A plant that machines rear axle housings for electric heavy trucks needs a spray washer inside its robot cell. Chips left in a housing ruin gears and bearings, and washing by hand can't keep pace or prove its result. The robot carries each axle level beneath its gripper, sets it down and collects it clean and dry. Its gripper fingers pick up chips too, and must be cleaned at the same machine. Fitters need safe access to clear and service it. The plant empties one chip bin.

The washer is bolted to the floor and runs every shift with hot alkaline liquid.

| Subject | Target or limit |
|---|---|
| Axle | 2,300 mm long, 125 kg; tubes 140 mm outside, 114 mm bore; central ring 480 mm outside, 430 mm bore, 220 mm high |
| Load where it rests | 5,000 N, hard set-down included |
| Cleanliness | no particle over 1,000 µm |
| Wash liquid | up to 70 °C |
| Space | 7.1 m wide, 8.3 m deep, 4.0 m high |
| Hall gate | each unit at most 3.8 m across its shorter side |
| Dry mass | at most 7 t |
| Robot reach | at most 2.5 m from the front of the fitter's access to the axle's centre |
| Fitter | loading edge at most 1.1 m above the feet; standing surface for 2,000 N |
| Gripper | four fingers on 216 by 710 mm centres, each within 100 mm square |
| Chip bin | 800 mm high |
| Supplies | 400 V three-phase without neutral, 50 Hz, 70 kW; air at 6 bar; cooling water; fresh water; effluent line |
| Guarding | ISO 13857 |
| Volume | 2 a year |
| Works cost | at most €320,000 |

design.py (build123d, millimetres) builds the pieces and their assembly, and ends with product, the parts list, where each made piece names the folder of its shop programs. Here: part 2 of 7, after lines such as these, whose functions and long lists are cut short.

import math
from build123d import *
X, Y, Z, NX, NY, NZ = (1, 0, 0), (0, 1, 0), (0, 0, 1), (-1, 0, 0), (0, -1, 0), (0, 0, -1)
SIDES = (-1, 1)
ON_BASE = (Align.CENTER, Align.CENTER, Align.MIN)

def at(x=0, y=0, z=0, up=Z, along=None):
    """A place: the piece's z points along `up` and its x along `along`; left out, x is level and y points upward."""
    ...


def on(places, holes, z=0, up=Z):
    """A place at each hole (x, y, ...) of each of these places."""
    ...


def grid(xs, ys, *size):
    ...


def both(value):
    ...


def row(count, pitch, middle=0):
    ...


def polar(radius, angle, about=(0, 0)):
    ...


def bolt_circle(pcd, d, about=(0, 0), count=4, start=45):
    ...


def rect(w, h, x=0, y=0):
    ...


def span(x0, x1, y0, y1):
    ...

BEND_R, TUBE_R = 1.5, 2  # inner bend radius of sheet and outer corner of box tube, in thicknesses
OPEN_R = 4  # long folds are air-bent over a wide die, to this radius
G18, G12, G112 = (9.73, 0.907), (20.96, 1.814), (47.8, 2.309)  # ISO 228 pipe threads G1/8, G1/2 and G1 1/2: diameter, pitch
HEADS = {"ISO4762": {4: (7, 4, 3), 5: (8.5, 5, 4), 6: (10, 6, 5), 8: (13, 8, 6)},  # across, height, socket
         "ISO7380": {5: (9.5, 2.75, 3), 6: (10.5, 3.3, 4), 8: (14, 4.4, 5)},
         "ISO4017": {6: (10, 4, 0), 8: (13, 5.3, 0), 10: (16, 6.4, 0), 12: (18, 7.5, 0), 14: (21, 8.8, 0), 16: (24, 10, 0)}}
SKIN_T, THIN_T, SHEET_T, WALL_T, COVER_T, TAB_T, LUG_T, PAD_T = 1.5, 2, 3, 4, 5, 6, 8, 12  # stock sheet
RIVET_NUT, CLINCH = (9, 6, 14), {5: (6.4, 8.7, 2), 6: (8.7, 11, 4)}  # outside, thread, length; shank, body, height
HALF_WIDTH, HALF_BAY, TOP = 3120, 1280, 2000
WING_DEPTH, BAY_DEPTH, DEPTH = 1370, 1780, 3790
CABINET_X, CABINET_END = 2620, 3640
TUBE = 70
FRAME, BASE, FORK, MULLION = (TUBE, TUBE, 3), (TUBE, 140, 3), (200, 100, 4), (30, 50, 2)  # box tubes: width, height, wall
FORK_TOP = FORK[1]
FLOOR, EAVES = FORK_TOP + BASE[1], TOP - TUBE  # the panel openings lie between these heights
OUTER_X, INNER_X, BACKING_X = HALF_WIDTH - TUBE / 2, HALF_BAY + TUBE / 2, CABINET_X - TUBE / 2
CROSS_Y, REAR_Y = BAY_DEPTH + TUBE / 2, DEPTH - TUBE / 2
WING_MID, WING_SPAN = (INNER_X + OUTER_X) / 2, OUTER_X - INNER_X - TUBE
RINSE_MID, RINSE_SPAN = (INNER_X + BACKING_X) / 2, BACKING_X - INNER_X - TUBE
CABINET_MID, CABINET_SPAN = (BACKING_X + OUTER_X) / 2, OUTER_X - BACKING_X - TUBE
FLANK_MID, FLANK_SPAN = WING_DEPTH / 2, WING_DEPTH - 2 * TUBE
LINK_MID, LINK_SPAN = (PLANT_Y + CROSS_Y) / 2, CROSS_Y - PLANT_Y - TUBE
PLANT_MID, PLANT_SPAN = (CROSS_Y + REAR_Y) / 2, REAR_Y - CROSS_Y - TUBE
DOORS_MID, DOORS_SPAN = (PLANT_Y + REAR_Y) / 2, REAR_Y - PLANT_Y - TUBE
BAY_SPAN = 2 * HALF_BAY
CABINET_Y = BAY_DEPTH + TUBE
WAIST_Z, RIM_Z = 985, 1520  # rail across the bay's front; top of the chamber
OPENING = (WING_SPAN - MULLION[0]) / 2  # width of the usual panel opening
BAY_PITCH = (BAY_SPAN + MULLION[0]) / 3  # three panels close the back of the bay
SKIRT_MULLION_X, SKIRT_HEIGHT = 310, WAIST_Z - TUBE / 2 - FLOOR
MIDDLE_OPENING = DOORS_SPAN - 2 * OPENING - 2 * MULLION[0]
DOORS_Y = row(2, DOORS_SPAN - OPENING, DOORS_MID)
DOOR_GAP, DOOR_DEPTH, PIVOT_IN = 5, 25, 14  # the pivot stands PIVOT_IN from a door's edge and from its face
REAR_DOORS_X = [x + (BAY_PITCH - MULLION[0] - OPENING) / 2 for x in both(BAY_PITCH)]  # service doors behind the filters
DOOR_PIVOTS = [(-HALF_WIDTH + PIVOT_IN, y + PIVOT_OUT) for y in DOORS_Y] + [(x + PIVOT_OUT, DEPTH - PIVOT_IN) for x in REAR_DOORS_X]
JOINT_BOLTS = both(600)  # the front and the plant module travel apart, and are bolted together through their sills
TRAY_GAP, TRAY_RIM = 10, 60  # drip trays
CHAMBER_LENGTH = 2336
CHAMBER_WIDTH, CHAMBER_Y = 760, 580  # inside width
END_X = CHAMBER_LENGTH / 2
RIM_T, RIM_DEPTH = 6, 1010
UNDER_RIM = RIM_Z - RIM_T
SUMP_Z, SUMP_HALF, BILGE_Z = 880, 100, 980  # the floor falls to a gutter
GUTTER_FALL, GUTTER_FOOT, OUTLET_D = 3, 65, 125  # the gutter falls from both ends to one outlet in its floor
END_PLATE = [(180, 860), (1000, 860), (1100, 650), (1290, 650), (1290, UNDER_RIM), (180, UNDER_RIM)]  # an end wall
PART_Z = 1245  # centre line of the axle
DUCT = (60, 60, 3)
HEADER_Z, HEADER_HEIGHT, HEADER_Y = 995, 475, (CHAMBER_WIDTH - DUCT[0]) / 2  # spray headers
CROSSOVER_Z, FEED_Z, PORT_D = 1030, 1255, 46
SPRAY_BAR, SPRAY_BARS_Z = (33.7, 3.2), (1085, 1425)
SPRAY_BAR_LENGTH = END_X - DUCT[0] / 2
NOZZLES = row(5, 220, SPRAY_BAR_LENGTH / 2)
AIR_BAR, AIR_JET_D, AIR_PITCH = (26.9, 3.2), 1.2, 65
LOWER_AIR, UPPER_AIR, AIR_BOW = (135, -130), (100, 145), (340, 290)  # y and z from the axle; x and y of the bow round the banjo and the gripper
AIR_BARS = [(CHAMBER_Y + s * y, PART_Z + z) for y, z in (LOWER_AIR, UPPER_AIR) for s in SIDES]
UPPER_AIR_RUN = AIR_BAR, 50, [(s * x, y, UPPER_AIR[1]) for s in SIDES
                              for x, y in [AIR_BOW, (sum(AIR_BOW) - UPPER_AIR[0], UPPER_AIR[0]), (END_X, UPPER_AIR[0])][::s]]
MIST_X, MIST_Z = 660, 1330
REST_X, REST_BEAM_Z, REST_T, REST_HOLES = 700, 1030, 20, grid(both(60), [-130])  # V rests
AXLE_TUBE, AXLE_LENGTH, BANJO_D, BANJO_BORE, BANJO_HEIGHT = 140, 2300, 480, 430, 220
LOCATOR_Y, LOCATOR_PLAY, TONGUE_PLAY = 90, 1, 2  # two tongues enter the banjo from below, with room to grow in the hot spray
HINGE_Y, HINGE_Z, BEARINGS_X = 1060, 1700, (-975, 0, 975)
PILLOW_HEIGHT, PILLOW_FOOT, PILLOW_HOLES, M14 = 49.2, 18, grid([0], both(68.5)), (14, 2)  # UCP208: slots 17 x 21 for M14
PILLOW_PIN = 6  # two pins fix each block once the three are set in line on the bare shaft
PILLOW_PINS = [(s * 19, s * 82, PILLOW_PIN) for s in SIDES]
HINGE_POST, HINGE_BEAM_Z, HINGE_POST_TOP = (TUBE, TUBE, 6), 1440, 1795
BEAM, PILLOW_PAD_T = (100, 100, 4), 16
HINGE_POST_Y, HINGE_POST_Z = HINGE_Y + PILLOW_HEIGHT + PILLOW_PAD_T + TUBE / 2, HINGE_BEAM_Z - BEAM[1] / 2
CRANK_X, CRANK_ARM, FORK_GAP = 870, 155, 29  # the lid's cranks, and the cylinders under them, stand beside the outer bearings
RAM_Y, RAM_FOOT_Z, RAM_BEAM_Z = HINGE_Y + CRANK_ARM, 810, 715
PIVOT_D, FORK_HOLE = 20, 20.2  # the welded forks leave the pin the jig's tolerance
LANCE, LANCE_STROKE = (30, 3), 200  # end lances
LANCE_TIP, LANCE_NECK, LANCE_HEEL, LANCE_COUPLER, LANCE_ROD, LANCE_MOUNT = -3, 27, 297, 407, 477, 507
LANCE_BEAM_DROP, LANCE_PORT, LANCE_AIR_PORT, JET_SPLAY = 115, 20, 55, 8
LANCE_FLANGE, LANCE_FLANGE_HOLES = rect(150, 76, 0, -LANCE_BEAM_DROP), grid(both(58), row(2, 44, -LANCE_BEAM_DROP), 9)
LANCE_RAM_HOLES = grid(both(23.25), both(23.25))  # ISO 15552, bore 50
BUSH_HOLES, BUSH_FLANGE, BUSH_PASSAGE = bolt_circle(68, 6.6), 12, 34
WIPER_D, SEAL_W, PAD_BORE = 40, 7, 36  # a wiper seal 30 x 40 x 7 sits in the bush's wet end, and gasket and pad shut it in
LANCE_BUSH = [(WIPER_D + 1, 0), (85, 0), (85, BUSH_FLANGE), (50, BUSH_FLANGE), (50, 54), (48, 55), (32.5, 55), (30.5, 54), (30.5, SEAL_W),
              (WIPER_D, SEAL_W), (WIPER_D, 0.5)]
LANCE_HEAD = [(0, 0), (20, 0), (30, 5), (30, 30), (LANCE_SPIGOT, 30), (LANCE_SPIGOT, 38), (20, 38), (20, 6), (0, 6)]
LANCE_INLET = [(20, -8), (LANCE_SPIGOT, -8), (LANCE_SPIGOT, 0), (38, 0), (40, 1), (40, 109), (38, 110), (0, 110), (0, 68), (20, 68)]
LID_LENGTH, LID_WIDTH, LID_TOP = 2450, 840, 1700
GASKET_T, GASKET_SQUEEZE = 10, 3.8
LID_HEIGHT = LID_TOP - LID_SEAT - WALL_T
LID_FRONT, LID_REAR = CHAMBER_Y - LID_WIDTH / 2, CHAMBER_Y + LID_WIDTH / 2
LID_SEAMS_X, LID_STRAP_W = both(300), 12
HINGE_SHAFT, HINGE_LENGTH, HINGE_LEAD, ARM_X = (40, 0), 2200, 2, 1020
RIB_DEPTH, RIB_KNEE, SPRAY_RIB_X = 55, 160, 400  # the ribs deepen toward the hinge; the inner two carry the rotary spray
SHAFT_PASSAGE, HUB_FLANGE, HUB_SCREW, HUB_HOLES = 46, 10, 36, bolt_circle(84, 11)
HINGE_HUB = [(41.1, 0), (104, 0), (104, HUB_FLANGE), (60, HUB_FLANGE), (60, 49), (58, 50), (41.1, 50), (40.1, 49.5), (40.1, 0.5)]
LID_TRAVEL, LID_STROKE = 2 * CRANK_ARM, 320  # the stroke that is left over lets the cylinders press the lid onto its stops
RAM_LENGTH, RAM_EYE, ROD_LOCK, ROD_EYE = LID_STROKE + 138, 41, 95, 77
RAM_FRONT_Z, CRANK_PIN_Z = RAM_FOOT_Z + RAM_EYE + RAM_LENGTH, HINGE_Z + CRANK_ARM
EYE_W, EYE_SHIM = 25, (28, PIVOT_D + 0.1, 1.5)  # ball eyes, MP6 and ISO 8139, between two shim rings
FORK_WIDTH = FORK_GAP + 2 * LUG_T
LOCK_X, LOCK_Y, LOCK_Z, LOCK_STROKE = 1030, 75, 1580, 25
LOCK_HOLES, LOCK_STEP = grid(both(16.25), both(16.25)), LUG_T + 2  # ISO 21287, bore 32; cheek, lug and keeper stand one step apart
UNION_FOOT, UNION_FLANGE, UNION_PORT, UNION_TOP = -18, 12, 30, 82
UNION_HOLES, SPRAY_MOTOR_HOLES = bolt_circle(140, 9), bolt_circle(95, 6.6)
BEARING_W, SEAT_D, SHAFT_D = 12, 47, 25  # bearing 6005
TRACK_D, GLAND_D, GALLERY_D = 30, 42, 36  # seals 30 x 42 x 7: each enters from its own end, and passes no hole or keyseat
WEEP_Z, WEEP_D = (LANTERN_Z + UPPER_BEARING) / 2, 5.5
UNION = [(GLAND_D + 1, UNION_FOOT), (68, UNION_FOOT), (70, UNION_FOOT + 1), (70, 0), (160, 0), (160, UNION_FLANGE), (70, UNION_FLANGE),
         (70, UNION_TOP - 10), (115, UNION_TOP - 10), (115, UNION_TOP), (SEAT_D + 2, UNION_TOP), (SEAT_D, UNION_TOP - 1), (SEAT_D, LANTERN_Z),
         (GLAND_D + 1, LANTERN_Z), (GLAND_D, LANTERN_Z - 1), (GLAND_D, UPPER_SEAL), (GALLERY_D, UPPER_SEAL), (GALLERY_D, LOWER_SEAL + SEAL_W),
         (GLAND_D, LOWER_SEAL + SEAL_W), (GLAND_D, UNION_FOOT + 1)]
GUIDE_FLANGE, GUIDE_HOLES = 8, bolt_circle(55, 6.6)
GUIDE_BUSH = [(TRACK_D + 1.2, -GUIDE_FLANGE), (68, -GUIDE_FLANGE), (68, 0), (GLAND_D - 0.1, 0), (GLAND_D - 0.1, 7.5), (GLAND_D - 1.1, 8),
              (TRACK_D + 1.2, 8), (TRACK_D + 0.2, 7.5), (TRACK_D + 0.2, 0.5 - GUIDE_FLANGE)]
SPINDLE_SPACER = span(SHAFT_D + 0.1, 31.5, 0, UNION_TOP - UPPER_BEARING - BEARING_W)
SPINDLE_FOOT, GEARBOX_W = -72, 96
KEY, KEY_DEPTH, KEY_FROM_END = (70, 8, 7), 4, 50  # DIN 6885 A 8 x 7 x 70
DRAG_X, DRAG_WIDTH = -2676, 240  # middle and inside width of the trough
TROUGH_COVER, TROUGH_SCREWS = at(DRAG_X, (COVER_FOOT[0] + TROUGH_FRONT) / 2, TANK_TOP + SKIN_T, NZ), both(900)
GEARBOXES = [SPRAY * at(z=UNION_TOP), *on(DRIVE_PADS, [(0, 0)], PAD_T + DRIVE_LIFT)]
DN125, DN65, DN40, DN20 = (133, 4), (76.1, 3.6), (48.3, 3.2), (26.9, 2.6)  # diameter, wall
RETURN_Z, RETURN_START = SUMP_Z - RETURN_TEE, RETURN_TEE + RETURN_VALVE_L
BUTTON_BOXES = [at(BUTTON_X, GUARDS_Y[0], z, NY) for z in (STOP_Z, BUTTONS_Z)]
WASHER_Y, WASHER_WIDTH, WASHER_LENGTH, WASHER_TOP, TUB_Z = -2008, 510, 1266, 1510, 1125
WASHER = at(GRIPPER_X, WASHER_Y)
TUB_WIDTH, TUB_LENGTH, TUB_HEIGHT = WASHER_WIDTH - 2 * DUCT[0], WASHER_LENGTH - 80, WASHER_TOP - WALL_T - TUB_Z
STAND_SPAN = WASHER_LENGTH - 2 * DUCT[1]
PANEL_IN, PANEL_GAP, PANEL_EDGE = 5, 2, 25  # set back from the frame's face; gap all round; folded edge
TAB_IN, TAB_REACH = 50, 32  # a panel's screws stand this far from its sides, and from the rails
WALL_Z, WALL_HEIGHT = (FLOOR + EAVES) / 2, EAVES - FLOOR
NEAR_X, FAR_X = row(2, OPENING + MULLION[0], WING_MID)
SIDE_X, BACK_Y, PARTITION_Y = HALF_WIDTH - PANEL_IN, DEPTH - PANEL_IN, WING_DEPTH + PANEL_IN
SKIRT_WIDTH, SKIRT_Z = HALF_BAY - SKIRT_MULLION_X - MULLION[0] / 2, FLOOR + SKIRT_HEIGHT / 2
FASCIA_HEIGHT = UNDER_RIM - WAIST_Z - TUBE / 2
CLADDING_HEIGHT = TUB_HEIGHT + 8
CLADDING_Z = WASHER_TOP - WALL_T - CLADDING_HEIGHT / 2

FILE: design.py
# Each panel's opening (between its folded edges, between its screwed edges) and places; a place's z points into the machine
PANELS = {
    "Panel": (OPENING, WALL_HEIGHT, [
        *[at(x, PANEL_IN, WALL_Z, Y) for x in (-FAR_X, NEAR_X, FAR_X)], at(FAR_X, PARTITION_Y, WALL_Z, Y),
        *[at(x, BAY_DEPTH + PANEL_IN, WALL_Z, Y) for x in row(3, BAY_PITCH)], *[at(x, BACK_Y, WALL_Z, NY) for x in (-NEAR_X, 0)]]),
    "Coupling panel": (OPENING, WALL_HEIGHT, [at(-NEAR_X, PANEL_IN, WALL_Z, Y)]),
    "Cable panel": (OPENING, WALL_HEIGHT, [at(NEAR_X, PARTITION_Y, WALL_Z, Y)]),
    "Pipe panel": (OPENING, WALL_HEIGHT, [at(-NEAR_X, PARTITION_Y, WALL_Z, Y)]),
    "Return panel": (OPENING, WALL_HEIGHT, [at(-FAR_X, PARTITION_Y, WALL_Z, Y)]),
    "Drag panel": (OPENING, WALL_HEIGHT, [at(-FAR_X, BACK_Y, WALL_Z, NY)]),
    "Rinse panel": (RINSE_SPAN, WALL_HEIGHT, [at(RINSE_MID, BACK_Y, WALL_Z, NY)]),
    "Flank panel": (FLANK_SPAN, WALL_HEIGHT, [at(s * SIDE_X, FLANK_MID, WALL_Z, (-s, 0, 0)) for s in SIDES]),
    "Bay panel": (FLANK_SPAN, EAVES - RIM_Z, [at(s * (HALF_BAY + PANEL_IN), FLANK_MID, (EAVES + RIM_Z) / 2, (s, 0, 0)) for s in SIDES]),
    "Link panel": (LINK_SPAN, WALL_HEIGHT, [at(s * (HALF_BAY + PANEL_IN), LINK_MID, WALL_Z, (s, 0, 0)) for s in SIDES]),
    "Service panel": (LINK_SPAN, WALL_HEIGHT, [at(SIDE_X, LINK_MID, WALL_Z, NX)]),
    "Middle panel": (MIDDLE_OPENING, WALL_HEIGHT, [at(-SIDE_X, DOORS_MID, WALL_Z, X)]),
    "Fascia": (FASCIA_HEIGHT, BAY_SPAN, [at(0, PANEL_IN, UNDER_RIM - FASCIA_HEIGHT / 2, Y, Z)]),
    "Skirt panel": (SKIRT_WIDTH, SKIRT_HEIGHT, [at(x, PANEL_IN, SKIRT_Z, Y) for x in both(HALF_BAY - SKIRT_WIDTH / 2)]),
    "Middle skirt panel": (2 * SKIRT_MULLION_X - MULLION[0], SKIRT_HEIGHT, [at(0, PANEL_IN, SKIRT_Z, Y)]),
    "Washer side panel": (CLADDING_HEIGHT, STAND_SPAN, [WASHER * at(s * (WASHER_WIDTH / 2 - PANEL_IN), 0, CLADDING_Z, (-s, 0, 0), Z) for s in SIDES]),
    "Washer end panel": (CLADDING_HEIGHT, TUB_WIDTH, [WASHER * at(0, PANEL_IN - WASHER_LENGTH / 2, CLADDING_Z, Y, Z)]),
}
PANEL_FIXINGS = [place * at(x, s * (h / 2 - TAB_REACH), 0, Z, (s, 0, 0))
                 for w, h, places in PANELS.values() for place in places for x in both(w / 2 - TAB_IN) for s in SIDES]
AIR_WINDOW, WATER_WINDOW = (1600, 1500, 250, 440), (1670, 560, 140, 120)  # y, z, width, height
TROUGH_FIXINGS = [TROUGH_COVER * at(s * (DRAG_WIDTH / 2 - TAB_REACH), y, 0, Z, (0, -s, 0)) for s in SIDES for y in TROUGH_SCREWS]
CABLE_WINDOW, DRAG_CABLE = (1620, 1860, 260, 70), (GEARBOXES[1].position.X - GEARBOX_W / 2, 1250)  # x, z (width, height)
CHUTE_STOP = at(-2400, BACK_Y, 1250, Y)  # a stop button beside the chip chute
RETURN_NOTCH = (FLOOR, DN125[0] + 40, 2 * (RETURN_Z - FLOOR) + DN125[0] + 20)  # a partition drops over each return pipe
GRILLE, VENTS = (0, -55, 700, 1520), grid(row(6, 112), row(49, 30), 100, 4)
SIDE_DOOR = (OPENING - 2 * DOOR_GAP - 2, WALL_HEIGHT - 2 * DOOR_GAP)
SIDE_DOORS = [at(-HALF_WIDTH, y, WALL_Z, X) for y in DOORS_Y] + [at(x, DEPTH, WALL_Z, NY) for x in REAR_DOORS_X]
LATCH_IN, LATCH_Z, LATCH_HOLES = 35, 860, grid([0], (12, 62))  # from the door's edge, and above its sill
ROD_IN, ROD_BITE, ROD_TRAVEL, ROD_KEEP, LATCH_SPINDLE = 13, 5, 9, 11, -25  # a rod locks each door to its sill
SIDE_PIVOTS = [at(x, y, z, up) for x, y in DOOR_PIVOTS for z, up in ((FLOOR, Z), (EAVES, NZ))]
# Each pivot has a washer, which is picked to suit the opening as welded, so that the door keeps DOOR_PLAY at each end
PIVOT_PIN, PIVOT_HOLE, PIVOT_HEIGHT, DOOR_SHIM, DOOR_PLAY = 10.4, 10.8, 14, 2, 0.3
PIVOT_SHOULDER = DOOR_GAP - DOOR_SHIM - DOOR_PLAY
DOOR_PIVOT = [(6.6, 0), (18, 0), (18, PIVOT_SHOULDER), (PIVOT_PIN, PIVOT_SHOULDER), (PIVOT_PIN, PIVOT_HEIGHT - 0.4),
              (PIVOT_PIN - 0.8, PIVOT_HEIGHT), (6.6, PIVOT_HEIGHT)]
CABINET_PIVOT = [(0, 0), *DOOR_PIVOT[1:-1], (0, PIVOT_HEIGHT)]

# ---------------------------------------------------------------- Control cabinet and air supply
CABINET_FOOT = FLOOR + WALL_T
CABINET_WIDTH, CABINET_CENTRE, CABINET_Z = CABINET_END - CABINET_Y, (CABINET_Y + CABINET_END) / 2, (CABINET_FOOT + TOP) / 2
STRAPS = grid([CABINET_X + 30], row(2, 1000, CABINET_CENTRE))
CABINET_HEIGHT, CABINET_DEPTH = TOP - CABINET_FOOT - 2 * SHEET_T, HALF_WIDTH - CABINET_X
# A tube frame inside each door presses a foam gasket on the cabinet's front, by three tenths
DOOR_TUBE, DOOR_FRAME_IN, DOOR_GASKET_T = (25, 25, 1.5), (55, 40), 15
CARCASS_DEPTH = CABINET_DEPTH - SKIN_T - DOOR_TUBE[1] - 0.7 * DOOR_GASKET_T - THIN_T
DOOR_SEAMS, HINGE_SIDES, SEAM_GAP = (CABINET_Y, 2380, 2935, CABINET_END), (-1, 1, -1), 7
CABINET_DOOR_WIDTHS = [b - a - SEAM_GAP for a, b in zip(DOOR_SEAMS, DOOR_SEAMS[1:])]
CABINET_DOOR_HEIGHT = CABINET_HEIGHT - 2 * DOOR_GAP
CABINET_DOORS = [at(HALF_WIDTH, (a + b) / 2, CABINET_Z, NX) for a, b in zip(DOOR_SEAMS, DOOR_SEAMS[1:])]
DOOR_FRAMES = [(CABINET_DOOR_WIDTHS[k] - 2 * DOOR_FRAME_IN[0], CABINET_DOOR_HEIGHT - 2 * DOOR_FRAME_IN[1]) for k in (0, 0, 2)]
DOOR_WAYS = [(w - 2 * DOOR_TUBE[0], h - 2 * DOOR_TUBE[0]) for w, h in DOOR_FRAMES]
DOOR_STILES = [place * at(x, 0, SKIN_T + DOOR_TUBE[1] / 2, Y) for place, (w, _) in zip(CABINET_DOORS, DOOR_FRAMES) for x in row(2, w - DOOR_TUBE[0])]
DOOR_BARS = on(CABINET_DOORS, grid([0], row(2, DOOR_FRAMES[0][1] - DOOR_TUBE[0])), SKIN_T + DOOR_TUBE[1] / 2, X)
DOOR_GASKETS = on(CABINET_DOORS, [(0, 0)], CABINET_DEPTH - CARCASS_DEPTH - THIN_T - DOOR_GASKET_T)
CABINET_FRONT = at(CABINET_X + CARCASS_DEPTH, CABINET_CENTRE, CABINET_Z, X)
FRONT_HOLES = grid([y - CABINET_CENTRE for y in (CABINET_Y + 45, *DOOR_SEAMS[1:3], CABINET_END - 45)], both(CABINET_HEIGHT / 2 - TAB_REACH))
UPPER_SLIDER = 95  # a second rod locks each cabinet door to the roof
CABINET_PIVOTS = [(HALF_WIDTH - PIVOT_IN, place.position.Y - side * (w / 2 - PIVOT_IN))
                  for place, side, w in zip(CABINET_DOORS, HINGE_SIDES, CABINET_DOOR_WIDTHS)]
CABINET_PIVOT_PLACES = [at(x, y, CABINET_Z + s * CABINET_HEIGHT / 2, (0, 0, -s)) for x, y in CABINET_PIVOTS for s in SIDES]
LATCHES = [place * at(LATCH_IN - SIDE_DOOR[0] / 2, LATCH_Z - WALL_HEIGHT / 2, 0, NZ, NX) for place in SIDE_DOORS] + [
    place * at(side * (LATCH_IN - w / 2), LATCH_Z - CABINET_HEIGHT / 2, 0, NZ, NX) for place, side, w in zip(CABINET_DOORS, HINGE_SIDES, CABINET_DOOR_WIDTHS)]
RODS = [(latch * at(z=-ROD_IN)).position for latch in LATCHES]
UPPER_RODS = on(LATCHES[len(SIDE_DOORS):], [(0, UPPER_SLIDER - ROD_TRAVEL)], -ROD_IN, Y)
EARTH_STUDS = [*[place * at(side * (w / 2 - 110), 500, SKIN_T) for place, side, w in zip(CABINET_DOORS, HINGE_SIDES, CABINET_DOOR_WIDTHS)],
               at(CABINET_X + THIN_T, CABINET_END - 200, TOP - 40, X), at(BACKING_X, STRAPS[0][1], TOP + WALL_T)]
COOLER_AT, COOLER_SIZE, COOLER_HOLES = (-15, -250), (350, 860, 130), grid(both(150), both(400))
SCREEN_AT, SCREEN_SIZE, SCREEN_HOLES = (5, 300), (310, 215), grid(both(142), both(95))
COOLER, SCREEN = CABINET_DOORS[0] * at(*COOLER_AT, 0, NZ), CABINET_DOORS[2] * at(*SCREEN_AT, 0, NZ)
ENTRY_X, ENTRY_Y, ENTRY_SIZE, ENTRY_HOLES = 2860, 2060, (260, 50), grid(both(145), [0])  # cable entry in the roof
ROOF_PLUGS = grid((CABINET_X + 40, CABINET_X + CARCASS_DEPTH - 40), row(2, CABINET_WIDTH - 130, CABINET_CENTRE))  # close the lifting eyes' threads
# The gear on the mounting plate
GEAR_STANDOFF = 30
GEAR = at(CABINET_X + THIN_T + GEAR_STANDOFF + COVER_T, CABINET_CENTRE, CABINET_Z, X)
GEAR_PLATE, GEAR_HOLES = (1700, 1620), grid(row(3, 800), both(780))
DIN_LENGTH, DIN_ROWS, DIN_HOLES = 1500, (380, 70, 690), row(3, 720)  # rows of switchgear, controls and terminals
WIRE_DUCT_ROWS, DUCT_SLOTS = (540, 230, -100, -570), row(57, 25)
BREAKERS_X, CONTACTORS_X, CONTROLS_X, TERMINALS_X = row(14, 50, -375), row(8, 50, 275), (-700, -275, -25, 250), both(360)
INVERTERS, INVERTER_HOLES = grid(row(4, 200, -350), [-335]), grid([0], both(165))
*MAIN_CONTACTORS, ISOLATOR = grid(row(3, 200, 400), [INVERTERS[0][1]])
GLAND = at(GEAR.position.X + 100, CABINET_CENTRE + ISOLATOR[0], CABINET_FOOT, NZ)
EARTH_STUDS.append(GLAND * at(90, 0, -SHEET_T, NZ))  # takes the supply's earth core
# The main switch is worked and padlocked from outside the cabinet's end wall, below the touch panel's stop button
ISOLATOR_W, ISOLATOR_SHAFT, ISOLATOR_SOCKET = 180, 70, 20
MAIN_HANDLE = at(GEAR.position.X + ISOLATOR_SHAFT, CABINET_END, CABINET_Z + ISOLATOR[1], Y)
CABINET_STOP = at(2950, CABINET_END, 1350, Y)
STOPS = [BUTTON_BOXES[0], CABINET_STOP, CHUTE_STOP]
AIR_PLATE = at(OUTER_X - 25, LINK_MID, AIR_WINDOW[1], X)
AIR_UNITS, AIR_UNIT_HOLES = [(0, 130), (0, -10), (0, -150)], grid(both(100), [0])
BLOW_VALVES_AT = (0, -220)  # behind the plate
BLOW_VALVES = AIR_PLATE * at(*BLOW_VALVES_AT, -COVER_T, NZ)
BLOW_UNIT_AT, BLOW_UNIT_DEPTH = (0, -460), 110  # the blow-off air has its own G1 service unit, behind the plate
BLOW_UNIT = AIR_PLATE * at(*BLOW_UNIT_AT, -COVER_T, NZ, NX)
WATER_PLATE = at(OUTER_X - 25, LINK_MID, WATER_WINDOW[1], X)
WATER_COCKS = on([WATER_PLATE], grid(row(2, 70, WATER_WINDOW[0] - LINK_MID), [0]))
COCK_REACH, COCK_OUTLET, QUICK_COUPLING_L = 155, 26, 34  # the cooler's hoses unplug from the cocks, so that its door can swing right open


# ================================================================ Features that many pieces share
def drilled(blank, holes=(), windows=(), blind=()):
    """Holes (point, direction, diameter, depth) and windows (point, direction, width, height, depth), each centred on its point.
    Blind holes begin at their point and end in the drill's cone."""
    if not (holes or windows or blind):
        return blank
    with BuildPart() as part:
        add(blank)
        for size in sorted({hole[2:] for hole in holes}):
            with Locations(*[at(*hole[0], hole[1]) for hole in holes if hole[2:] == size]):
                Cylinder(size[0] / 2, size[1], mode=Mode.SUBTRACT)
        for size in sorted({window[2:] for window in windows}):
            with Locations(*[at(*window[0], window[1]) for window in windows if window[2:] == size]):
                Box(*size, mode=Mode.SUBTRACT)
        for point, way, d, depth in blind:
            with Locations(at(*point, way)):
                add(turned([(0, 0), (d, 0), (d, depth), (0, depth + 0.3 * d)]), mode=Mode.SUBTRACT)
    return part.part


def plate(outline, t, holes=(), windows=(), corner=0):
    """Flat sheet on z = 0. The outline is a polygon or a diameter; holes are (x, y, d), windows (x, y, w, h)."""
    with BuildPart() as part:
        with BuildSketch() as sketch:
            if isinstance(outline, list):
                Polygon(*outline, align=None)
                if corner:
                    fillet(sketch.vertices(), corner)
            else:
                Circle(outline / 2)
        cut_outs = [Wire.make_circle(d / 2, Plane((x, y, 0))) for x, y, d in holes]
        cut_outs += [Wire.make_polygon(rect(w, h, x, y)) for x, y, w, h in windows]
        extrude(Face(sketch.face().outer_wire(), cut_outs), amount=t, dir=Z, clean=False)
    return part.part


def slotted(blank, centres, travel, d, angle=0):
    """Round-ended slots along z, in which a pin of diameter d has that travel."""
    with BuildPart() as part:
        add(blank)
        with BuildSketch():
            with Locations(*centres):
                SlotCenterToCenter(travel, d, rotation=angle)
        extrude(amount=blank.bounding_box().max.Z, mode=Mode.SUBTRACT)
    return part.part


def folded(line, t, length, bend_r=BEND_R):
    """Sheet folded along z, from z = 0 to length. The metal lies left of the line; the inner radius is bend_r thicknesses."""
    points = [Vector(*p) for p in line]
    ways = [(b - a).normalized() for a, b in zip(points, points[1:])]
    lefts = [Vector(-w.Y, w.X) for w in ways]
    other = [p + (a + b) * (t / (1 + a.dot(b))) for p, a, b in zip(points, lefts[:1] + lefts, lefts + lefts[-1:])]
    with BuildPart() as part:
        with BuildSketch() as sketch:
            Polygon(*[(p.X, p.Y) for p in points + other[::-1]], align=None)
            for k in range(1, len(points) - 1):
                turns_left = ways[k - 1].cross(ways[k]).Z > 0
                for corner, outer in ((points[k], turns_left), (other[k], not turns_left)):
                    fillet(sketch.vertices().sort_by_distance(corner)[0], (bend_r + outer) * t)
        extrude(amount=length, dir=Z)
    return part.part


def pan(w, h, depth, t, holes=(), windows=(), edges=4, bend_r=BEND_R):
    """A sheet centred on z = 0 with its two side edges, or all four, folded up to `depth`. The corners are relieved."""
    relief = (bend_r + 2) * t
    a, b = w / 2 - relief, h / 2 - relief * (edges == 4)
    with BuildPart() as part:
        for turn, flat, half, long in ((0, a, w / 2, b), (180, a, w / 2, b), (90, b, h / 2, a), (270, b, h / 2, a))[:edges]:
            with Locations(Rot(0, 0, turn) * at(0, long, 0, NY)):
                add(folded([(flat, 0), (half, 0), (half, depth)], t, 2 * long, bend_r))
        add(plate(rect(2 * a, 2 * b), t, holes, windows))
    return part.part


def box_tube(section, length, holes=(), foot=0):
    """Rectangular tube (width, height, wall) that stands on z = foot."""
    w, h, wall = section
    with BuildPart() as part:
        with BuildSketch(Plane.XY.offset(foot)):
            RectangleRounded(w, h, TUBE_R * wall)
            RectangleRounded(w - 2 * wall, h - 2 * wall, (TUBE_R - 1) * wall, mode=Mode.SUBTRACT)
        extrude(amount=length)
    return drilled(part.part, holes)


def round_tube(section, length, holes=()):
    """Round tube (diameter, wall) from z = 0 to length; a wall of 0 gives a bar."""
    d, wall = section
    with BuildPart() as part:
        with BuildSketch():
            Circle(d / 2)
            if wall:
                Circle(d / 2 - wall, mode=Mode.SUBTRACT)
        extrude(amount=length)
    return drilled(part.part, holes)


def pipe(run, holes=()):
    """A bent tube (section, bend radius, corners), with its origin at the first corner."""
    (d, wall), radius, corners = run
    points = [Vector(p) - Vector(corners[0]) for p in corners]
    with BuildPart() as part:
        with BuildLine() as path:
            last = points[0]
            for before, corner, after in zip(points, points[1:], points[2:]):
                a, b = (corner - before).normalized(), (after - corner).normalized()
                setback = radius * math.tan(math.radians(a.get_angle(b)) / 2)
                Line(last, corner - a * setback)
                last = corner + b * setback
                TangentArc(corner - a * setback, last, tangent=a)
            Line(last, points[-1])
        with BuildSketch(Plane(points[0], z_dir=points[1])):
            Circle(d / 2)
            if wall:
                Circle(d / 2 - wall, mode=Mode.SUBTRACT)
        sweep(path=path.wire())
    return drilled(part.part, [(tuple(Vector(p) - Vector(corners[0])), *rest) for p, *rest in holes])


def turned(profile, holes=(), blind=()):
    """A profile of (diameter, z) revolved about z."""
    with BuildPart() as part:
        with BuildSketch(Plane.XZ):
            Polygon(*[(d / 2, z) for d, z in profile], align=None)
        revolve(axis=Axis.Z)
    return drilled(part.part, holes, blind=blind)


def unit(blocks=(), rounds=(), bores=(), slots=(), corner=0):
    """The outside of a bought unit: blocks and slots (x0, x1, y0, y1, z0, z1), rounds and bores (start, direction, diameter, length)."""
    with BuildPart() as part:
        for mode, boxes, cylinders in ((Mode.ADD, blocks, rounds), (Mode.SUBTRACT, slots, bores)):
            for x0, x1, y0, y1, z0, z1 in boxes:
                with BuildSketch(Plane.XY.offset(z0)) as sketch:
                    Polygon(*span(x0, x1, y0, y1), align=None)
                    if mode == Mode.ADD and 0 < 3 * corner < min(x1 - x0, y1 - y0):
                        fillet(sketch.vertices(), corner)
                extrude(amount=z1 - z0, mode=mode)
            for d, length in dict.fromkeys(cylinder[2:] for cylinder in cylinders):
                with Locations(*[at(*cylinder[0], cylinder[1]) for cylinder in cylinders if cylinder[2:] == (d, length)]):
                    Cylinder(d / 2, length, align=ON_BASE, mode=mode)
    return part.part


def through(holes, z0, z1):
    """Bores along z for a pattern of (x, y, d)."""
    return [((x, y, z0), Z, d, z1 - z0) for x, y, d in holes]


def screw(kind, d, length):
    """A standard screw: the head bears on z = 0 and the shank points down."""
    across, high, socket = HEADS[kind][d]
    with BuildPart() as part:
        with BuildSketch():
            if socket:
                Circle(across / 2)
            else:
                RegularPolygon(across / 2, 6, major_radius=False)
        extrude(amount=high)
        if kind == "ISO7380":
            fillet(part.edges().sort_by(Axis.Z)[-1], 0.8 * high)
        if socket:
            with BuildSketch(Plane.XY.offset(high)):
                RegularPolygon(socket / 2, 6, major_radius=False)
            extrude(amount=-high / 2, mode=Mode.SUBTRACT)
        with BuildSketch():
            Circle(d / 2)
        extrude(amount=-length)
    return part.part


def hex_part(across, high, bore, rounds=()):
    """A nut or fitting: a hexagon on z = 0 with round lengths (diameter, from, to), bored right through."""
    with BuildPart() as part:
        with BuildSketch():
            RegularPolygon(across / 2, 6, major_radius=False)
        extrude(amount=high)
        for d, z0, z1 in rounds:
            with Locations((0, 0, z0)):
                Cylinder(d / 2, z1 - z0, align=ON_BASE)
        Cylinder(bore / 2, 20 * high, mode=Mode.SUBTRACT)
    return part.part


def ring(outer, inner, length):
    return turned(span(inner, outer, 0, length))


def lip_seal(outer, shaft):
    return turned([(outer - 6, 0), (outer, 0), (outer, SEAL_W), (outer - 6, SEAL_W), (shaft, SEAL_W - 2), (shaft, 2)])


# ================================================================ Frame
def rail(section, length, holes=()):
    """A rail about its middle."""
    return box_tube(section, length, holes, -length / 2)


def side_holes(points, face, d):
    return [((-x - OUTER_X, face, y - DOORS_MID), Y, d, 10) for x, y, *_ in points]


def rear_holes(points, face, d):
    return [((y - REAR_Y, face, x), Y, d, 10) for x, y, *_ in points]


def drip_tray(width):
    """Floor, front and rear rim; a strip is welded tight across each end."""
    return pan(PLANT_SPAN - TRAY_GAP, width - TRAY_GAP, TRAY_RIM, SKIN_T, edges=2, bend_r=OPEN_R)


def make_wing_fork_tube():
    return box_tube(FORK, WING_DEPTH)


def make_plant_fork_tube():
    return box_tube(FORK, DEPTH - WING_DEPTH - TRAY_GAP)


def make_cabinet_fork_tube():
    return box_tube(FORK, CABINET_END - WING_DEPTH - TRAY_GAP)


def make_post():
    return box_tube(FRAME, TOP - SHEET_T - FORK_TOP)


def make_post_cap():
    return plate(rect(TUBE, TUBE), SHEET_T, corner=6)


def make_wing_sill():
    return rail(BASE, WING_SPAN)


def make_joint_sill():
    """Its +x wall is bolted to the other module's; the socket passes through the wall opposite."""
    return rail(BASE, WING_SPAN, [((s * TUBE / 2, 0, z), X, d, 10) for s, d in zip(SIDES, (45, 18)) for z in JOINT_BOLTS])


def make_wing_rail():
    return rail(FRAME, WING_SPAN)


def make_bay_sill():
    return rail(BASE, BAY_SPAN)


def make_bay_rail():
    return rail(FRAME, BAY_SPAN)


def make_rinse_sill():
    return rail(BASE, RINSE_SPAN)


def make_rinse_rail():
    return rail(FRAME, RINSE_SPAN)


def make_cabinet_cross_sill():
    return rail(BASE, CABINET_SPAN)


def make_cabinet_rail():
    return rail(FRAME, CABINET_SPAN)


def make_cabinet_sill():
    return box_tube(BASE, CABINET_END - SHEET_T - CABINET_Y)


def make_sill_cap():
    return plate(rect(*BASE[:2]), SHEET_T, corner=6)


def make_flank_sill():
    return rail(BASE, FLANK_SPAN)


def make_flank_rail():
    return rail(FRAME, FLANK_SPAN)


def make_link_sill():
    return rail(BASE, LINK_SPAN)


def make_link_rail():
    return rail(FRAME, LINK_SPAN)


def make_plant_sill():
    return rail(BASE, PLANT_SPAN)


def make_plant_rail():
    return rail(FRAME, PLANT_SPAN)


def make_door_sill():
    return rail(BASE, DOORS_SPAN, side_holes(DOOR_PIVOTS[:2], BASE[1] / 2, RIVET_NUT[0]) + side_holes(RODS[:2], BASE[1] / 2, ROD_KEEP))


def make_door_rail():
    return rail(FRAME, DOORS_SPAN, side_holes(DOOR_PIVOTS[:2], -TUBE / 2, RIVET_NUT[0]))


def make_rear_sill():
    return rail(BASE, BAY_SPAN, rear_holes(DOOR_PIVOTS[2:], BASE[1] / 2, RIVET_NUT[0]) + rear_holes(RODS[2:4], BASE[1] / 2, ROD_KEEP))


def make_rear_rail():
    return rail(FRAME, BAY_SPAN, rear_holes(DOOR_PIVOTS[2:], -TUBE / 2, RIVET_NUT[0]))


def make_mullion():
    return box_tube(MULLION, EAVES - FLOOR)


def make_skirt_mullion():
    return box_tube(MULLION, SKIRT_HEIGHT)


def make_wash_drip_tray():
    return drip_tray(WING_SPAN)


def make_filter_drip_tray():
    return drip_tray(BAY_SPAN)


def make_rinse_drip_tray():
    return drip_tray(RINSE_SPAN)


def make_drip_tray_end():
    return plate(span(*both((PLANT_SPAN - TRAY_GAP) / 2), 0, TRAY_RIM), SKIN_T)


# ================================================================ Wash chamber, spray bars, fixture and lances
def chamber_end(holes):
    return plate(END_PLATE, COVER_T, holes + [(CHAMBER_Y, PART_Z, BUSH_PASSAGE)])


def header(holes):
    """An upright of the spray manifold: its x is the chamber's, and its +y face looks at the part."""
    holes = holes + [((0, 0, z - HEADER_Z), X, 25, 70) for z in SPRAY_BARS_Z] + [((0, DUCT[1] / 2, CROSSOVER_Z - HEADER_Z), Y, PORT_D, 10)]
    return box_tube(DUCT, HEADER_HEIGHT, holes)


def ram_barrel(bore, side, length, stroke, rod, holes=(), blocks=(), rounds=(), bores=()):
    """An air cylinder whose front face lies on z = 0. The piston and each end cap take a third of the dead length."""
    cap, half = (length - stroke) / 3, side / 2
    return unit([(-half, half, -half, half, z, z + cap) for z in (-cap, -length)] + list(blocks),
                [((0, 0, -length), Z, side - 4, length), *rounds],
                [((0, 0, -cap), NZ, bore, stroke + cap), ((0, 0, -cap), Z, rod + 0.1, 3 * cap), *through(holes, -14, 0), *bores], corner=6)


def ram_piston(bore, length, stroke, rod, reach):
    """The rounds of a piston and its rod, drawn right in; the rod then ends `reach` beyond the front face."""
    cap = (length - stroke) / 3
    return [((0, 0, cap - length), Z, bore - 0.1, cap), ((0, 0, cap - length), Z, rod, length - cap + reach)]


def make_chamber_shell():
    """Front wall, gutter and rear wall in one, with the feed port, the mist outlets, the drain, and a vent under each gutter plate."""
    half = CHAMBER_WIDTH / 2 + SHEET_T
    line = [(-half, UNDER_RIM), (-half, BILGE_Z), (-SUMP_HALF, SUMP_Z), (SUMP_HALF, SUMP_Z), (half, BILGE_Z), (half, UNDER_RIM)]
    ports = [(0, FEED_Z, PORT_D), *grid(both(MIST_X), [MIST_Z], 70)]
    shell = folded([(y, z - SUMP_Z) for y, z in line], SHEET_T, CHAMBER_LENGTH, OPEN_R)
    floor = [((0, 0, END_X + x), Y, d, 10) for x, d in [(0, OUTLET_D), *grid(both(REST_X), [7])]]
    return drilled(shell, [((half, z - SUMP_Z, END_X + x), X, d, 10) for x, z, d in ports] + floor)


def make_gutter_plate():
    """Lies aslant between the shell's two slopes, and widens as it rises."""
    length, half = (END_X - GUTTER_FOOT) / math.cos(math.radians(GUTTER_FALL)), SUMP_HALF - 0.6
    spread = math.sin(math.radians(GUTTER_FALL)) * (CHAMBER_WIDTH / 2 + SHEET_T - SUMP_HALF) / (BILGE_Z - SUMP_Z)
    edge = [(0, half - 3), *[(x, half + spread * x) for x in (15, length)]]
    return plate([(x, -y) for x, y in edge] + edge[::-1], SHEET_T)


def make_drain_end_wall():
    return chamber_end([])


def make_air_end_wall():
    return chamber_end([(y, z, 16) for y, z in AIR_BARS])


def make_chamber_rim():
    return plate(span(*both(HALF_BAY - 2), 0, RIM_DEPTH), RIM_T, windows=[(0, CHAMBER_Y, CHAMBER_LENGTH, CHAMBER_WIDTH)])


def make_chamber_leg():
    return box_tube(FRAME, UNDER_RIM - FLOOR)


def make_chamber_beam():
    """Ties the end walls: one carries the hinge posts, the other the lid's cylinders."""
    return rail(BEAM, CHAMBER_LENGTH)


def make_hinge_post():
    return box_tube(HINGE_POST, HINGE_POST_TOP - HINGE_POST_Z)


def make_pillow_pad():
    return plate(rect(56, 184), PILLOW_PAD_T, [(x, y, M14[0]) for x, y in PILLOW_HOLES] + PILLOW_PINS, corner=10)


def make_cylinder_lug():
    """Straddles the beam, and passes the cylinder's force into both of its webs."""
    seat, web = RAM_BEAM_Z + BEAM[1] / 2 - RAM_FOOT_Z, BEAM[0] / 2 + 0.1
    edge = [(web, seat), (web, seat - 70), (70, seat - 70), (70, seat + 15), (20, 29)]
    return plate(edge + [(-x, y) for x, y in edge[::-1]], LUG_T, [(0, 0, FORK_HOLE)])


def make_front_header():
    return header([])


def make_rear_header():
    return header([((0, -DUCT[1] / 2, FEED_Z - HEADER_Z), Y, PORT_D, 10)])


def make_header_cap():
    return plate(rect(DUCT[0] - 2, DUCT[1] - 2), SHEET_T, corner=5)


def make_header_crossover():
    return rail(DUCT, CHAMBER_WIDTH - 2 * DUCT[0])


def make_spray_bar():
    return round_tube(SPRAY_BAR, SPRAY_BAR_LENGTH, [((SPRAY_BAR[0] / 2, 0, z), X, G18[0], 12) for z in NOZZLES])


def make_nozzle():
    return hex_part(13, 7, 2.4, [(G18[0], -6, 0), (11, 7, 15)])


def make_blow_bar():
    return round_tube(AIR_BAR, CHAMBER_LENGTH, [((AIR_BAR[0] / 2, 0, z), X, AIR_JET_D, 8) for z in row(35, AIR_PITCH, END_X)])


def make_upper_blow_bar():
    """Its ends blow at the axle's tubes, and its bow across the banjo."""
    y, z = UPPER_AIR
    jets = [(s * x, y, Vector(0, -y, -z).normalized()) for s in SIDES for x in row(9, AIR_PITCH, 865)]
    jets += [(x, AIR_BOW[1], Vector(0, -AIR_BOW[1], -z).normalized()) for x in row(9, AIR_PITCH)]
    return pipe(UPPER_AIR_RUN, [(tuple(Vector(x, y, z) + way * (AIR_BAR[0] / 2)), tuple(way), AIR_JET_D, 8) for x, y, way in jets])


def make_rest_beam():
    return rail(DUCT, CHAMBER_WIDTH)


def make_rest_bracket():
    return plate(span(-100, 100, REST_BEAM_Z + DUCT[1] / 2 - PART_Z, -105), PAD_T, [(x, y, 10) for x, y in REST_HOLES])


def make_vee_rest():
    """A 90 degree vee that centres the axle's tube; it stands on the beam."""
    root, foot, top = -AXLE_TUBE / math.sqrt(2), REST_BEAM_Z + DUCT[1] / 2 - PART_Z, -10
    outline = [(-110, foot), (110, foot), (110, top), (top - root, top), (0, root), (root - top, top), (-110, top)]
    return plate(outline, REST_T, [(x, y, 11) for x, y in REST_HOLES])


def make_banjo_locator():
    """The tapered tongue draws the axle up to 25 mm into place along its axis; the shoulders keep it from rolling."""
    foot, shoulder = CROSSOVER_Z + DUCT[1] / 2 - PART_Z, -BANJO_HEIGHT / 2 - LOCATOR_PLAY
    tongue = math.sqrt((BANJO_BORE / 2) ** 2 - LOCATOR_Y ** 2) - TONGUE_PLAY
    edge = [(BANJO_D / 2, foot), (BANJO_D / 2, shoulder), (tongue, shoulder), (tongue, shoulder + 15), (tongue - 25, shoulder + 75)]
    return plate(edge + [(-x, y) for x, y in edge[::-1]], REST_T, [(x, y, 11) for x, y in REST_HOLES])


def make_rest_washer():
    return ring(20, 10.5, 2)


def make_rest_bolt():
    return screw("ISO4017", 10, 35)


def make_truck_axle():
    tube, banjo = ((-AXLE_LENGTH / 2, 0, 0), X), ((0, 0, -BANJO_HEIGHT / 2), Z)
    return unit(rounds=[(*tube, AXLE_TUBE, AXLE_LENGTH), (*banjo, BANJO_D, BANJO_HEIGHT)],
                bores=[(*tube, AXLE_TUBE - 26, AXLE_LENGTH), (*banjo, BANJO_BORE, BANJO_HEIGHT)])


def make_lance_flange():
    return plate(LANCE_FLANGE, LUG_T, LANCE_FLANGE_HOLES, corner=8)


def make_lance_pad():
    return plate(LANCE_FLANGE, PAD_T, [(x, y, 8) for x, y, _ in LANCE_FLANGE_HOLES], corner=8)


def make_lance_flange_bolt():
    return screw("ISO4017", 8, 16)


def make_lance_beam():
    return box_tube(DUCT, LANCE_MOUNT - PAD_T - LUG_T)


def make_lance_bracket():
    holes = [(0, 0, 41)] + [(x, y, 9) for x, y in LANCE_RAM_HOLES]
    return plate(span(-45, 45, -LANCE_BEAM_DROP - 40, 45), LUG_T, holes, corner=8)


def make_lance_bush():
    return turned(LANCE_BUSH, [((x, y, 0), Z, d, 3 * BUSH_FLANGE) for x, y, d in BUSH_HOLES])


def make_lance_seal():
    return lip_seal(WIPER_D, LANCE[0])

def make_bush_pad():
    """The wall behind it closes its tapped holes."""
    return plate(100, PAD_T, [(0, 0, PAD_BORE)] + [(x, y, 6) for x, y, _ in BUSH_HOLES])


def make_bush_gasket():
    return plate(85, THIN_T, [(0, 0, PAD_BORE), *BUSH_HOLES])


def make_bush_washer():
    return ring(12, 6.4, 1.6)


def make_bush_screw():
    return screw("ISO4762", 6, 25)


def make_lance_head():
    """Five jets shoot up the axle's bore and drive the chips out through the open banjo; four radial ones wash its mouth. 33 l/min in all."""
    ahead = [((x, y, 3), (*polar(math.tan(math.radians(JET_SPLAY)), angle), -1), 2, 10) for angle in range(0, 360, 90) for x, y in [polar(6, angle)]]
    return turned(LANCE_HEAD, [((0, 0, 3), Z, 2, 10), *ahead, *[((x, y, 11), (x, y, 0), d, 12) for x, y, d in bolt_circle(25, 1.5)]])


def make_lance_tube():
    return round_tube(LANCE, LANCE_HEEL - LANCE_NECK)


def make_lance_inlet():
    """Takes the water and the air hose from above, and the rod coupler's M16 x 1.5 from behind."""
    return turned(LANCE_INLET, [((0, 15, z), Y, 16, 24) for z in (LANCE_PORT, LANCE_AIR_PORT)], [((0, 0, LANCE_COUPLER - LANCE_HEEL), NZ, 16, 32)])


def make_rod_coupler():
    """Lets the cylinder stand 2 mm and 4 degrees off the lance. Its ball is left out"""
    length = LANCE_ROD - LANCE_COUPLER
    return turned([(0, -24), (16, -24), (16, 0), (26, 0), (26, 14), (45, 14), (45, 50), (30, 50), (30, length), (16, length), (16, length - 28), (0, length - 28)])


def make_hose_tail():
    return hex_part(22, 8, 11, [(16, -8, 0), (17, 8, 35)])


def make_air_fitting():
    return hex_part(22, 8, 11, [(16, -8, 0), (21, 8, 35)])


def make_lance_cylinder():
    return ram_barrel(50, 65, LANCE_STROKE + 105, LANCE_STROKE, 20, [(x, y, 8) for x, y in LANCE_RAM_HOLES], rounds=[((0, 0, 0), Z, 40, 28)])


def make_lance_piston():
    reach = LANCE_MOUNT + LUG_T - LANCE_ROD
    return unit(rounds=ram_piston(50, LANCE_STROKE + 105, LANCE_STROKE, 20, reach) + [((0, 0, reach), Z, 16, 24)])


# ================================================================ Lid, its cylinders and locks, and the rotary spray
def keyed_shaft(length, holes=(), blind=(), keyed=True):
    """A ground shaft from z = 0. Its far end is tapped, and has a keyseat in its +y side."""
    with BuildPart() as part:
        Cylinder(SHAFT_D / 2, length, align=ON_BASE)
        chamfer(part.edges().filter_by(GeomType.CIRCLE), 1)
        if keyed:
            with BuildSketch(Plane((0, SHAFT_D / 2 - KEY_DEPTH, length - KEY_FROM_END), Z, Y)):
                SlotOverall(*KEY[:2])
            extrude(amount=KEY[2], mode=Mode.SUBTRACT)
            blind = [*blind, ((0, 0, length), NZ, 8, 22)]
    return drilled(part.part, holes, blind=blind)


def gearmotor(lift, motor_d, reach, rounds, bores):
    """A hollow-shaft worm gear motor, `lift` above its mounting face; the motor points to -x."""
    worm_y, z = 50, lift + GEARBOX_W / 2
    fins = [((-110, *polar(motor_d / 2 - 7, angle, (worm_y, z))), NX, 9, reach - 160) for angle in range(15, 360, 30)]
    return unit([(-200, -120, worm_y, worm_y + motor_d / 2 + 35, z - 35, z + 35)],
                [((0, 0, lift), Z, 115, GEARBOX_W - 4), ((65, worm_y, z), NX, 66, 160), ((-92, worm_y, z), NX, motor_d, 12),
                 ((-100, worm_y, z), NX, motor_d - 12, reach - 110), ((-reach, worm_y, z), X, motor_d, 55), *fins, *rounds],
                [((0, 0, -10), Z, 40.1, lift + 110), *bores], corner=6)


def lid_section(t, depth, knees=()):
    """A plate across the lid's inside, `depth` deep at the front and of full depth at the rear, with the corners clear of the bends."""
    half, top = LID_WIDTH / 2 - SHEET_T, -SHEET_T
    with BuildPart() as part:
        with BuildSketch() as sketch:
            Polygon((-half, -depth), *knees, (half, -LID_HEIGHT), (half, top), (-half, top), align=None)
            fillet(sketch.vertices().group_by(Axis.Y)[-1], BEND_R * SHEET_T + 0.5)
        extrude(amount=t)
    return part.part


def lid_arm(tip, holes):
    """A plate from the lid's rear wall round the hinge shaft, which is its origin. A rib inside the lid stands in line with it."""
    wall = LID_REAR - HINGE_Y
    return plate([(wall, -150), (wall + 25, -150), *tip, (wall, -10)], LUG_T, [(0, 0, SHAFT_PASSAGE), *holes])


def make_lid_gasket():
    """Closed-cell nitrile sponge, soft enough for the lid's weight and cylinders to squeeze."""
    return plate(rect(LID_LENGTH - 20, LID_WIDTH - 30), GASKET_T, windows=[(0, 0, LID_LENGTH - 50, LID_WIDTH - 60)])


def make_lid_shell():
    return pan(LID_WIDTH, LID_LENGTH, LID_HEIGHT, SHEET_T, [(0, 0, 160)], edges=2)


def make_lid_strap():
    """A seam over the lid's top and down its front, at each side of the rotary spray. It hugs the shell's bend."""
    out = LID_WIDTH / 2 + THIN_T
    return folded([(LID_WIDTH / 2 - 10, THIN_T), (-out, THIN_T), (-out, -LID_HEIGHT)], THIN_T, LID_STRAP_W, (BEND_R + 1) * SHEET_T / THIN_T)


def make_lid_end():
    return lid_section(SHEET_T, LID_HEIGHT)


def make_lid_rib():
    return lid_section(LUG_T, RIB_DEPTH, [(RIB_KNEE, -RIB_DEPTH)])


def make_lid_flange():
    return plate(rect(LID_LENGTH, LID_WIDTH), WALL_T, windows=[(0, 0, CHAMBER_LENGTH, CHAMBER_WIDTH)])


def make_lid_arm():
    return lid_arm([(52, -35), (52, 35), (35, 52), (-35, 52), (-52, 35)], [(x, y, 8) for x, y, _ in HUB_HOLES])


def make_lid_crank():
    eye = [polar(32, angle, (CRANK_ARM, CRANK_ARM)) for angle in (-30, 20, 70, 120)]
    return lid_arm([(50, -20), *eye, (-20, 40)], [(CRANK_ARM, CRANK_ARM, FORK_HOLE)])


def make_hinge_hub():
    return turned(HINGE_HUB, [((0, 26, HUB_SCREW), Y, 8, 20), *[((x, y, 0), Z, d, 3 * HUB_FLANGE) for x, y, d in HUB_HOLES]])


def make_hub_washer():
    return ring(16, 8.4, 1.6)


def make_hinge_set_screw():
    return unit(rounds=[((0, 0, 0), NZ, 8, 12)], bores=[((0, 0, 0), NZ, 4, 4)])


def make_hinge_shaft():
    """Bright bar, h9, with a lead-in at each end."""
    with BuildPart() as part:
        Cylinder(HINGE_SHAFT[0] / 2, HINGE_LENGTH, align=ON_BASE)
        chamfer(part.edges().filter_by(GeomType.CIRCLE), HINGE_LEAD)
    return part.part


def make_pillow_block():
    housing = unit([(-27, 27, -92, 92, 0, PILLOW_FOOT)], [((-17, 0, PILLOW_HEIGHT), X, 96, 34)],
                   [((-20, 0, PILLOW_HEIGHT), X, 53.1, 40), *through(PILLOW_PINS, 0, PILLOW_FOOT)], corner=12)
    return slotted(housing, PILLOW_HOLES, 4, 17, 90)


def make_pillow_ring():
    return drilled(ring(53, HINGE_SHAFT[0], 49), [((0, 23, 43), Y, 8, 12)])


def make_pillow_bolt():
    return screw("ISO4017", M14[0], 35)


def make_pillow_washer():
    return ring(28, 15, 2.5)


def make_pillow_pin():
    return round_tube((PILLOW_PIN, 1.2), 30)


def make_lid_cylinder():
    half, eye = EYE_W / 2, -RAM_LENGTH - RAM_EYE
    return ram_barrel(100, 112, RAM_LENGTH, LID_STROKE, 25, blocks=[(-9, 9, -20, 20, eye, -RAM_LENGTH), (-50, 50, -50, 50, 0, ROD_LOCK)],
                      rounds=[((-half, 0, eye), X, 50, EYE_W)], bores=[((-half, 0, eye), X, PIVOT_D, EYE_W), ((0, 0, 0), Z, 25.1, ROD_LOCK)])


def make_lid_piston():
    half, eye = EYE_W / 2, CRANK_PIN_Z - LID_TRAVEL - RAM_FRONT_Z
    rod_eye = [((-half, 0, eye), X, 50, EYE_W), ((0, 0, eye - ROD_EYE), Z, 18, ROD_EYE - 15), ((0, 0, eye - ROD_EYE), Z, 27.5, ROD_EYE - 27),
               ((0, 0, eye - ROD_EYE - 10), Z, 34, 20)]
    return unit(rounds=ram_piston(100, RAM_LENGTH, LID_STROKE, 25, eye - ROD_EYE) + rod_eye, bores=[((-half, 0, eye), X, PIVOT_D, EYE_W)])


def make_eye_shim():
    return ring(*EYE_SHIM)


def make_pivot_screw():
    rounds = [((0, 0, 0), Z, 30, 14), ((0, 0, 0), NZ, PIVOT_D - 0.05, FORK_WIDTH), ((0, 0, -FORK_WIDTH), NZ, 16, 22)]
    return unit(rounds=rounds, bores=[((0, 0, 7), Z, 11, 7)])


def make_pivot_nut():
    return hex_part(24, 14.8, 16, [(21, 14.8, 19.6)])


def make_lock_cheek():
    """One carries the lock's cylinder; the other, beyond the lid's lug, is the keeper."""
    foot = RIM_Z - LOCK_Z
    outline = [(-40, foot), (40, foot), (40, 25), (15, 65), (-15, 65), (-40, 25)]
    return plate(outline, LUG_T, [(0, 0, 14)] + [(x, y, 5) for x, y in LOCK_HOLES])


def make_lock_lug():
    """Its foot is the lid's stop on the rim: it sets the gasket's squeeze and brings the hole in line with the bolt."""
    wall, foot = LID_FRONT - LOCK_Y, RIM_Z - LOCK_Z
    return plate([(-22, foot), (22, foot), (wall, -40), (wall, 70), (-22, 22)], LUG_T, [(0, 0, 17)])


def make_lock_cylinder():
    length = LOCK_STROKE + 45
    return ram_barrel(32, 48, length, LOCK_STROKE, 12, blocks=[(-23, 23, -23, 23, -length, 0)],
                      bores=through([(x, y, 5.5) for x, y in LOCK_HOLES], -length, 0))


def make_lock_bolt():
    return unit(rounds=ram_piston(32, LOCK_STROKE + 45, LOCK_STROKE, 12, 7))


def make_lock_screw():
    return screw("ISO4762", 5, 75)


def make_spray_pad():
    return plate(200, LUG_T, [(0, 0, 70.5)] + [(x, y, 8) for x, y, _ in UNION_HOLES])


def make_union_housing():
    """Carries the spindle's bearings and the gearmotor. The wash enters between its two seals, and what passes the upper one weeps out."""
    holes = [((x, y, UNION_FLANGE / 2), Z, d, 20) for x, y, d in UNION_HOLES] + [((x, y, UNION_TOP), Z, d, 30) for x, y, d in SPRAY_MOTOR_HOLES]
    return turned(UNION, holes + [((25, 0, UNION_PORT), X, G12[0], 30), ((0, 0, WEEP_Z), Y, WEEP_D, 80)],
                  [((x, y, UNION_FOOT), Z, 6, 13) for x, y, _ in GUIDE_HOLES])


def make_spindle_bearing():
    return ring(SEAT_D, 32.1, BEARING_W)


def make_spindle_bearing_ring():
    return ring(32, SHAFT_D, BEARING_W)


def make_lip_seal():
    return lip_seal(SEAT_D, SHAFT_D)


def make_union_seal():
    return lip_seal(GLAND_D, TRACK_D)


def make_guide_bush():
    """Runs wet, holds the lower seal in and keeps the chamber's grit from it."""
    return turned(GUIDE_BUSH, [((x, y, 0), Z, d, 3 * GUIDE_FLANGE) for x, y, d in GUIDE_HOLES])


def make_spindle_spacer():
    return turned(SPINDLE_SPACER)
